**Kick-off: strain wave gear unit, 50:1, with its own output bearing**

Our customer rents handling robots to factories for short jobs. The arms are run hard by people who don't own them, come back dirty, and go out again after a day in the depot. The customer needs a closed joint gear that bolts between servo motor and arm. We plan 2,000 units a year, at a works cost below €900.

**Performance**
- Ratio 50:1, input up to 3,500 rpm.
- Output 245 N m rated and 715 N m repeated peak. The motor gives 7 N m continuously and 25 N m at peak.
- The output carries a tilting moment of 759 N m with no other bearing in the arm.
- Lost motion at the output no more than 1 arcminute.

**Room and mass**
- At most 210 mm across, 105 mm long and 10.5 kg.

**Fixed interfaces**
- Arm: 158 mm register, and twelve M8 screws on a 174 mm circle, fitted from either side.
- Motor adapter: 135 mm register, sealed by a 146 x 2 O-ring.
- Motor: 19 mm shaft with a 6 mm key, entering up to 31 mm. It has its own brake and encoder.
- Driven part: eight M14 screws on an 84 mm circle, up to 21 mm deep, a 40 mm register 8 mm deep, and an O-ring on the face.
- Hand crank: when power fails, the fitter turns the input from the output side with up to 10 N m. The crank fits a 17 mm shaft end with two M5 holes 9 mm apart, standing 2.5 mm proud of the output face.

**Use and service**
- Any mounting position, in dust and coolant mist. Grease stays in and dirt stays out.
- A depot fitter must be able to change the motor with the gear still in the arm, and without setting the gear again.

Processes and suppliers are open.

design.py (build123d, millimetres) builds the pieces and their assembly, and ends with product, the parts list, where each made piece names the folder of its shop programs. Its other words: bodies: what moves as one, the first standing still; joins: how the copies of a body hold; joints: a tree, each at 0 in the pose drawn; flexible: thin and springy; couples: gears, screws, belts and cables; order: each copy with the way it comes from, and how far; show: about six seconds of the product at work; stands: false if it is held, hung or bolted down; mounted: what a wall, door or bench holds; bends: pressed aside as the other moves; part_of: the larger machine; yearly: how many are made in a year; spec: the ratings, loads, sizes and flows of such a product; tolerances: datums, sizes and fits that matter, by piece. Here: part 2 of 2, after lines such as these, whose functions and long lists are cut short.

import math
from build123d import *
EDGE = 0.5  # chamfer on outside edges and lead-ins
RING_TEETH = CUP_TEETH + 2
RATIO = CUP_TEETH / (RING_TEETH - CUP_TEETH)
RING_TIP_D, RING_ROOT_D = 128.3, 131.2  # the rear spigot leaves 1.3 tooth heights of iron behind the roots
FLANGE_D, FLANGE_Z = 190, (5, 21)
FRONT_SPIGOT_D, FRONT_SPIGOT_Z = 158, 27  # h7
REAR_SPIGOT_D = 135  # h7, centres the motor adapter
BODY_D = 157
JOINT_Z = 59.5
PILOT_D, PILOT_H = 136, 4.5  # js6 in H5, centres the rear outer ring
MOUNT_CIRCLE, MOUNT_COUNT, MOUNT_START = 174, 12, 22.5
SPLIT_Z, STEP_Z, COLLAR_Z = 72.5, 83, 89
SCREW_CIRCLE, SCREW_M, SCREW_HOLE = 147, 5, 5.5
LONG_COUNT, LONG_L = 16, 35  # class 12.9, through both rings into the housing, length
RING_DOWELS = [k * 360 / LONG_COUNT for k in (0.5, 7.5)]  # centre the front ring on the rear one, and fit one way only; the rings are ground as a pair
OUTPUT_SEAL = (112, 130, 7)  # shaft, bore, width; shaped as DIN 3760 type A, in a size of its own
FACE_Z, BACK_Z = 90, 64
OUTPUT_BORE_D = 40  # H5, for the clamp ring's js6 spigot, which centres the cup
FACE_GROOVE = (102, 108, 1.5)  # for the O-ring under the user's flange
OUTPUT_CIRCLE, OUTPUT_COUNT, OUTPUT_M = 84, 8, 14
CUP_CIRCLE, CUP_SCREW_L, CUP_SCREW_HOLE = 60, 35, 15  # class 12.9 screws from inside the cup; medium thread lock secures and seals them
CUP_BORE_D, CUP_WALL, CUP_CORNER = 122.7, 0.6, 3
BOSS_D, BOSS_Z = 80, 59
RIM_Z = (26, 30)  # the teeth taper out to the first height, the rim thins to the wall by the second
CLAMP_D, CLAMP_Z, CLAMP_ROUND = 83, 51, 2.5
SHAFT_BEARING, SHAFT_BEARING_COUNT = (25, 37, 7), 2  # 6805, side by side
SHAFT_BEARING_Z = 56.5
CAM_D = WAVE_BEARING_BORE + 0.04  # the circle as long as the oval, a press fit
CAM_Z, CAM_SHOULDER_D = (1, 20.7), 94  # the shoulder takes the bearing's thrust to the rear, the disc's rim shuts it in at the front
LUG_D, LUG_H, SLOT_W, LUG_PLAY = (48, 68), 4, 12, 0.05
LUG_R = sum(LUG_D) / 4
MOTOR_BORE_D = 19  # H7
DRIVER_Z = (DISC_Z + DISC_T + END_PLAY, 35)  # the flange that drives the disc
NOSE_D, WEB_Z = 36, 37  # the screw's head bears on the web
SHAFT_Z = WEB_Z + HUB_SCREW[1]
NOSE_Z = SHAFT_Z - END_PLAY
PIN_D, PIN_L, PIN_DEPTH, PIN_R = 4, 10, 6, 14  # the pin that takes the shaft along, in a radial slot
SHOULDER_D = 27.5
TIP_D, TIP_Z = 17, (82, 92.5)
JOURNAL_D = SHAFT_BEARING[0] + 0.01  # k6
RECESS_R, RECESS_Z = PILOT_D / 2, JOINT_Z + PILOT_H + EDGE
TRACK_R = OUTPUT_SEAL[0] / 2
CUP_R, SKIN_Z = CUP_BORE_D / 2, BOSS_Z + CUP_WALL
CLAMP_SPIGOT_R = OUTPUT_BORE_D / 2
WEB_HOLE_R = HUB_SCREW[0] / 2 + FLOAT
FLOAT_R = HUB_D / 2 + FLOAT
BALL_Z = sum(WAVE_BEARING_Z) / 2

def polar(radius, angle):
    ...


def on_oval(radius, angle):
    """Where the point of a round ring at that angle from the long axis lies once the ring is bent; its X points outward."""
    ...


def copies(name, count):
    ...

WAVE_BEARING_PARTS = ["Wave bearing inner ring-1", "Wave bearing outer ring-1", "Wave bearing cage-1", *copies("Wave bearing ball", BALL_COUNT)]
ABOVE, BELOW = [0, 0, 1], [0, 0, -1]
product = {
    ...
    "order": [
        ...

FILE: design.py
        {"put": ["@output bearing with cup"], "from": ABOVE, "travel": 70},
        {"put": copies("Long ring screw", LONG_COUNT), "from": ABOVE, "travel": 45},
        {"group": "wave generator", "steps": [
            {"put": ["Input hub-1"]},
            {"put": ["Drive pin-1"], "from": ABOVE, "travel": 15},
            {"put": ["Coupling disc-1"], "from": BELOW, "travel": 40},
            {"group": "cam with bearing", "steps": [
                {"put": ["Wave generator cam-1"]},
                {"put": WAVE_BEARING_PARTS, "from": ABOVE, "travel": 25}]},
            {"put": ["@cam with bearing"], "from": BELOW, "travel": 30},
            {"put": ["Cam washer-1"], "from": BELOW, "travel": 15},
            {"put": ["Hub circlip-1"], "from": BELOW, "travel": 15}]},
        {"put": ["@wave generator"], "from": BELOW, "travel": 60},
        {"put": ["Hub screw-1"], "from": BELOW, "travel": 65},  # through the motor's bore
    ],
    # The raceways of both outer rings and the flange hold RACEWAY, and the teeth of cup and ring GAUGE_BAND
    "tolerances": {
        "Housing": {"general": "ISO 2768-mK", "datums": [[0, SCREW_CIRCLE / 2 + SCREW_M - 1, JOINT_Z], [0, PILOT_D / 2, JOINT_Z + 2]], "features": [
            {"at": [0, PILOT_D / 2, JOINT_Z + 2], "size": "js6"},
            {"at": [*polar(RING_TIP_D / 2, 180 / RING_TEETH), BALL_Z], "size": "H7", "position": 0.02},  # guides the broach
            {"at": [0, FRONT_SPIGOT_D / 2, FRONT_SPIGOT_Z - 1], "size": "h7", "position": 0.03},
            {"at": [0, REAR_SPIGOT_D / 2, FLANGE_Z[0] - 1], "size": "h7", "position": 0.03}]},
        "Rear outer ring": {"general": "ISO 2768-mK", "datums": [[0, BODY_D / 2 - 1, JOINT_Z], [0, RECESS_R, RECESS_Z - 2]], "features": [
            {"at": [0, RECESS_R, RECESS_Z - 2], "size": "H5"},
            {"at": [0, BODY_D / 2 - 1, SPLIT_Z], "place": 0.005},
            *[{"at": [*polar(SCREW_CIRCLE / 2, angle), SPLIT_Z - 2], "size": "H6", "position": 0.01} for angle in RING_DOWELS]]},
        "Front outer ring": {"general": "ISO 2768-mK", "datums": [[0, BODY_D / 2 - 1, SPLIT_Z], *[[*polar(SCREW_CIRCLE / 2, angle), SPLIT_Z + 2] for angle in RING_DOWELS]], "features": [
            {"at": [0, OUTPUT_SEAL[1] / 2, COLLAR_Z - 2], "size": "H8", "position": 0.03},
            *[{"at": [*polar(SCREW_CIRCLE / 2, angle), SPLIT_Z + 2], "size": "JS6", "position": 0.01} for angle in RING_DOWELS]]},
        "Output flange": {"general": "ISO 2768-mK", "datums": [[0, FACE_GROOVE[0] / 2 - 1, FACE_Z], [0, OUTPUT_BORE_D / 2, SPLIT_Z]], "features": [
            {"at": [0, OUTPUT_BORE_D / 2, SPLIT_Z], "size": "H5"},
            {"at": [0, TRACK_R, STEP_Z], "size": "h8", "position": 0.05, "ra": 0.4}]},
        "Flexspline": {"general": "ISO 2768-fH", "datums": [[0, BOSS_D / 2 - 1, BACK_Z], [0, OUTPUT_BORE_D / 2, BACK_Z - 2]], "features": [
            {"at": [0, OUTPUT_BORE_D / 2, BACK_Z - 2], "size": "H5"},
            {"at": [0, CUP_R, BALL_Z], "size": "H5", "position": 0.01, "ra": 0.4},
            {"at": [0, CUP_R + CUP_WALL, RIM_Z[1] + 10], "size": "js7", "position": 0.02, "ra": 0.8},
            *[{"at": [0, BOSS_D / 2 + 10, z], "place": 0.02} for z in (BOSS_Z, SKIN_Z)]]},
        "Input shaft": {"general": "ISO 2768-mK", "datums": [[0, SHOULDER_D / 2 - EDGE, SHAFT_BEARING_Z], [0, JOURNAL_D / 2, SHAFT_BEARING_Z + 1]], "features": [
            {"at": [0, JOURNAL_D / 2, SHAFT_BEARING_Z + 1], "size": "js5"},
            *[{"at": [PIN_R + 1, y * (PIN_D + LUG_PLAY) / 2, SHAFT_Z + 1], "place": 0.015} for y in (-1, 1)]]},
        "Input hub": {"general": "ISO 2768-mK", "datums": [[LUG_R, 0, DRIVER_Z[0]], [0, MOTOR_BORE_D / 2, BALL_Z]], "features": [
            {"at": [0, MOTOR_BORE_D / 2, BALL_Z], "size": "H7"},
            {"at": [PIN_R, 0, NOSE_Z - 2], "size": "H7"},
            *[{"at": [0, WEB_HOLE_R + 1, z], "place": 0.04} for z in (WEB_Z, NOSE_Z)],
            *[{"at": [x * SLOT_W / 2, y * LUG_R, DRIVER_Z[0] + 1], "place": 0.02} for x in (-1, 1) for y in (-1, 1)]]},
        "Wave generator cam": {"general": "ISO 2768-mK", "datums": [[0, LUG_R, CAM_Z[1]], [0, FLOAT_R, BALL_Z]], "features": [
            *[{"at": [*on_oval(CAM_D / 2, angle).position][:2] + [BALL_Z], "size": "js7", "ra": 0.8} for angle in range(0, 360, 90)],  # the oval
            *[{"at": [LUG_R, y * SLOT_W / 2, CAM_Z[1] - 1], "place": 0.02} for y in (-1, 1)]]},
        "Clamp ring": {"general": "ISO 2768-mK", "datums": [[0, CUP_CIRCLE / 2, BOSS_Z], [0, CLAMP_SPIGOT_R, SPLIT_Z]], "features": [
            {"at": [0, CLAMP_SPIGOT_R, SPLIT_Z], "size": "js6"},
            {"at": [0, SHAFT_BEARING[1] / 2, SHAFT_BEARING_Z + 1], "size": "H7", "position": 0.03},
            {"at": [0, CLAMP_D / 2, CLAMP_Z + 2], "size": [-0.1, 0]}]},
    },
    "show": [
        {"move": {"input": 360}, "seconds": 1.5, "steady": True},
        {"move": {"input": 200 * (RATIO + 1)}, "seconds": 3},
        {"move": {"input": 110 * (RATIO + 1)}, "seconds": 1.5},
    ],
    "spec": {
        "grams": 9200,
        "size": [FLANGE_D, FLANGE_D, TIP_Z[1]],
        "rpm": 3500,
        "mates": [["Output flange-1", f"PCD {OUTPUT_CIRCLE}"], ["Housing-1", f"PCD {MOUNT_CIRCLE}"]],
        "work": [{"drive": "input", "by": "motor", "out": "output", "travel": 360 / (RATIO + 1), "newtons": 245_000, "rated": 7_000}],
        "loads": [
            {"joint": "output", "newton_metres": 715},  # repeated peak torque
            {"on": "Output flange-1", "newtons": 7590, "way": [1, 0, 0], "at": [0, 0, SPLIT_Z + 100]},  # tilting moment of 759 N m
        ],
    },
}
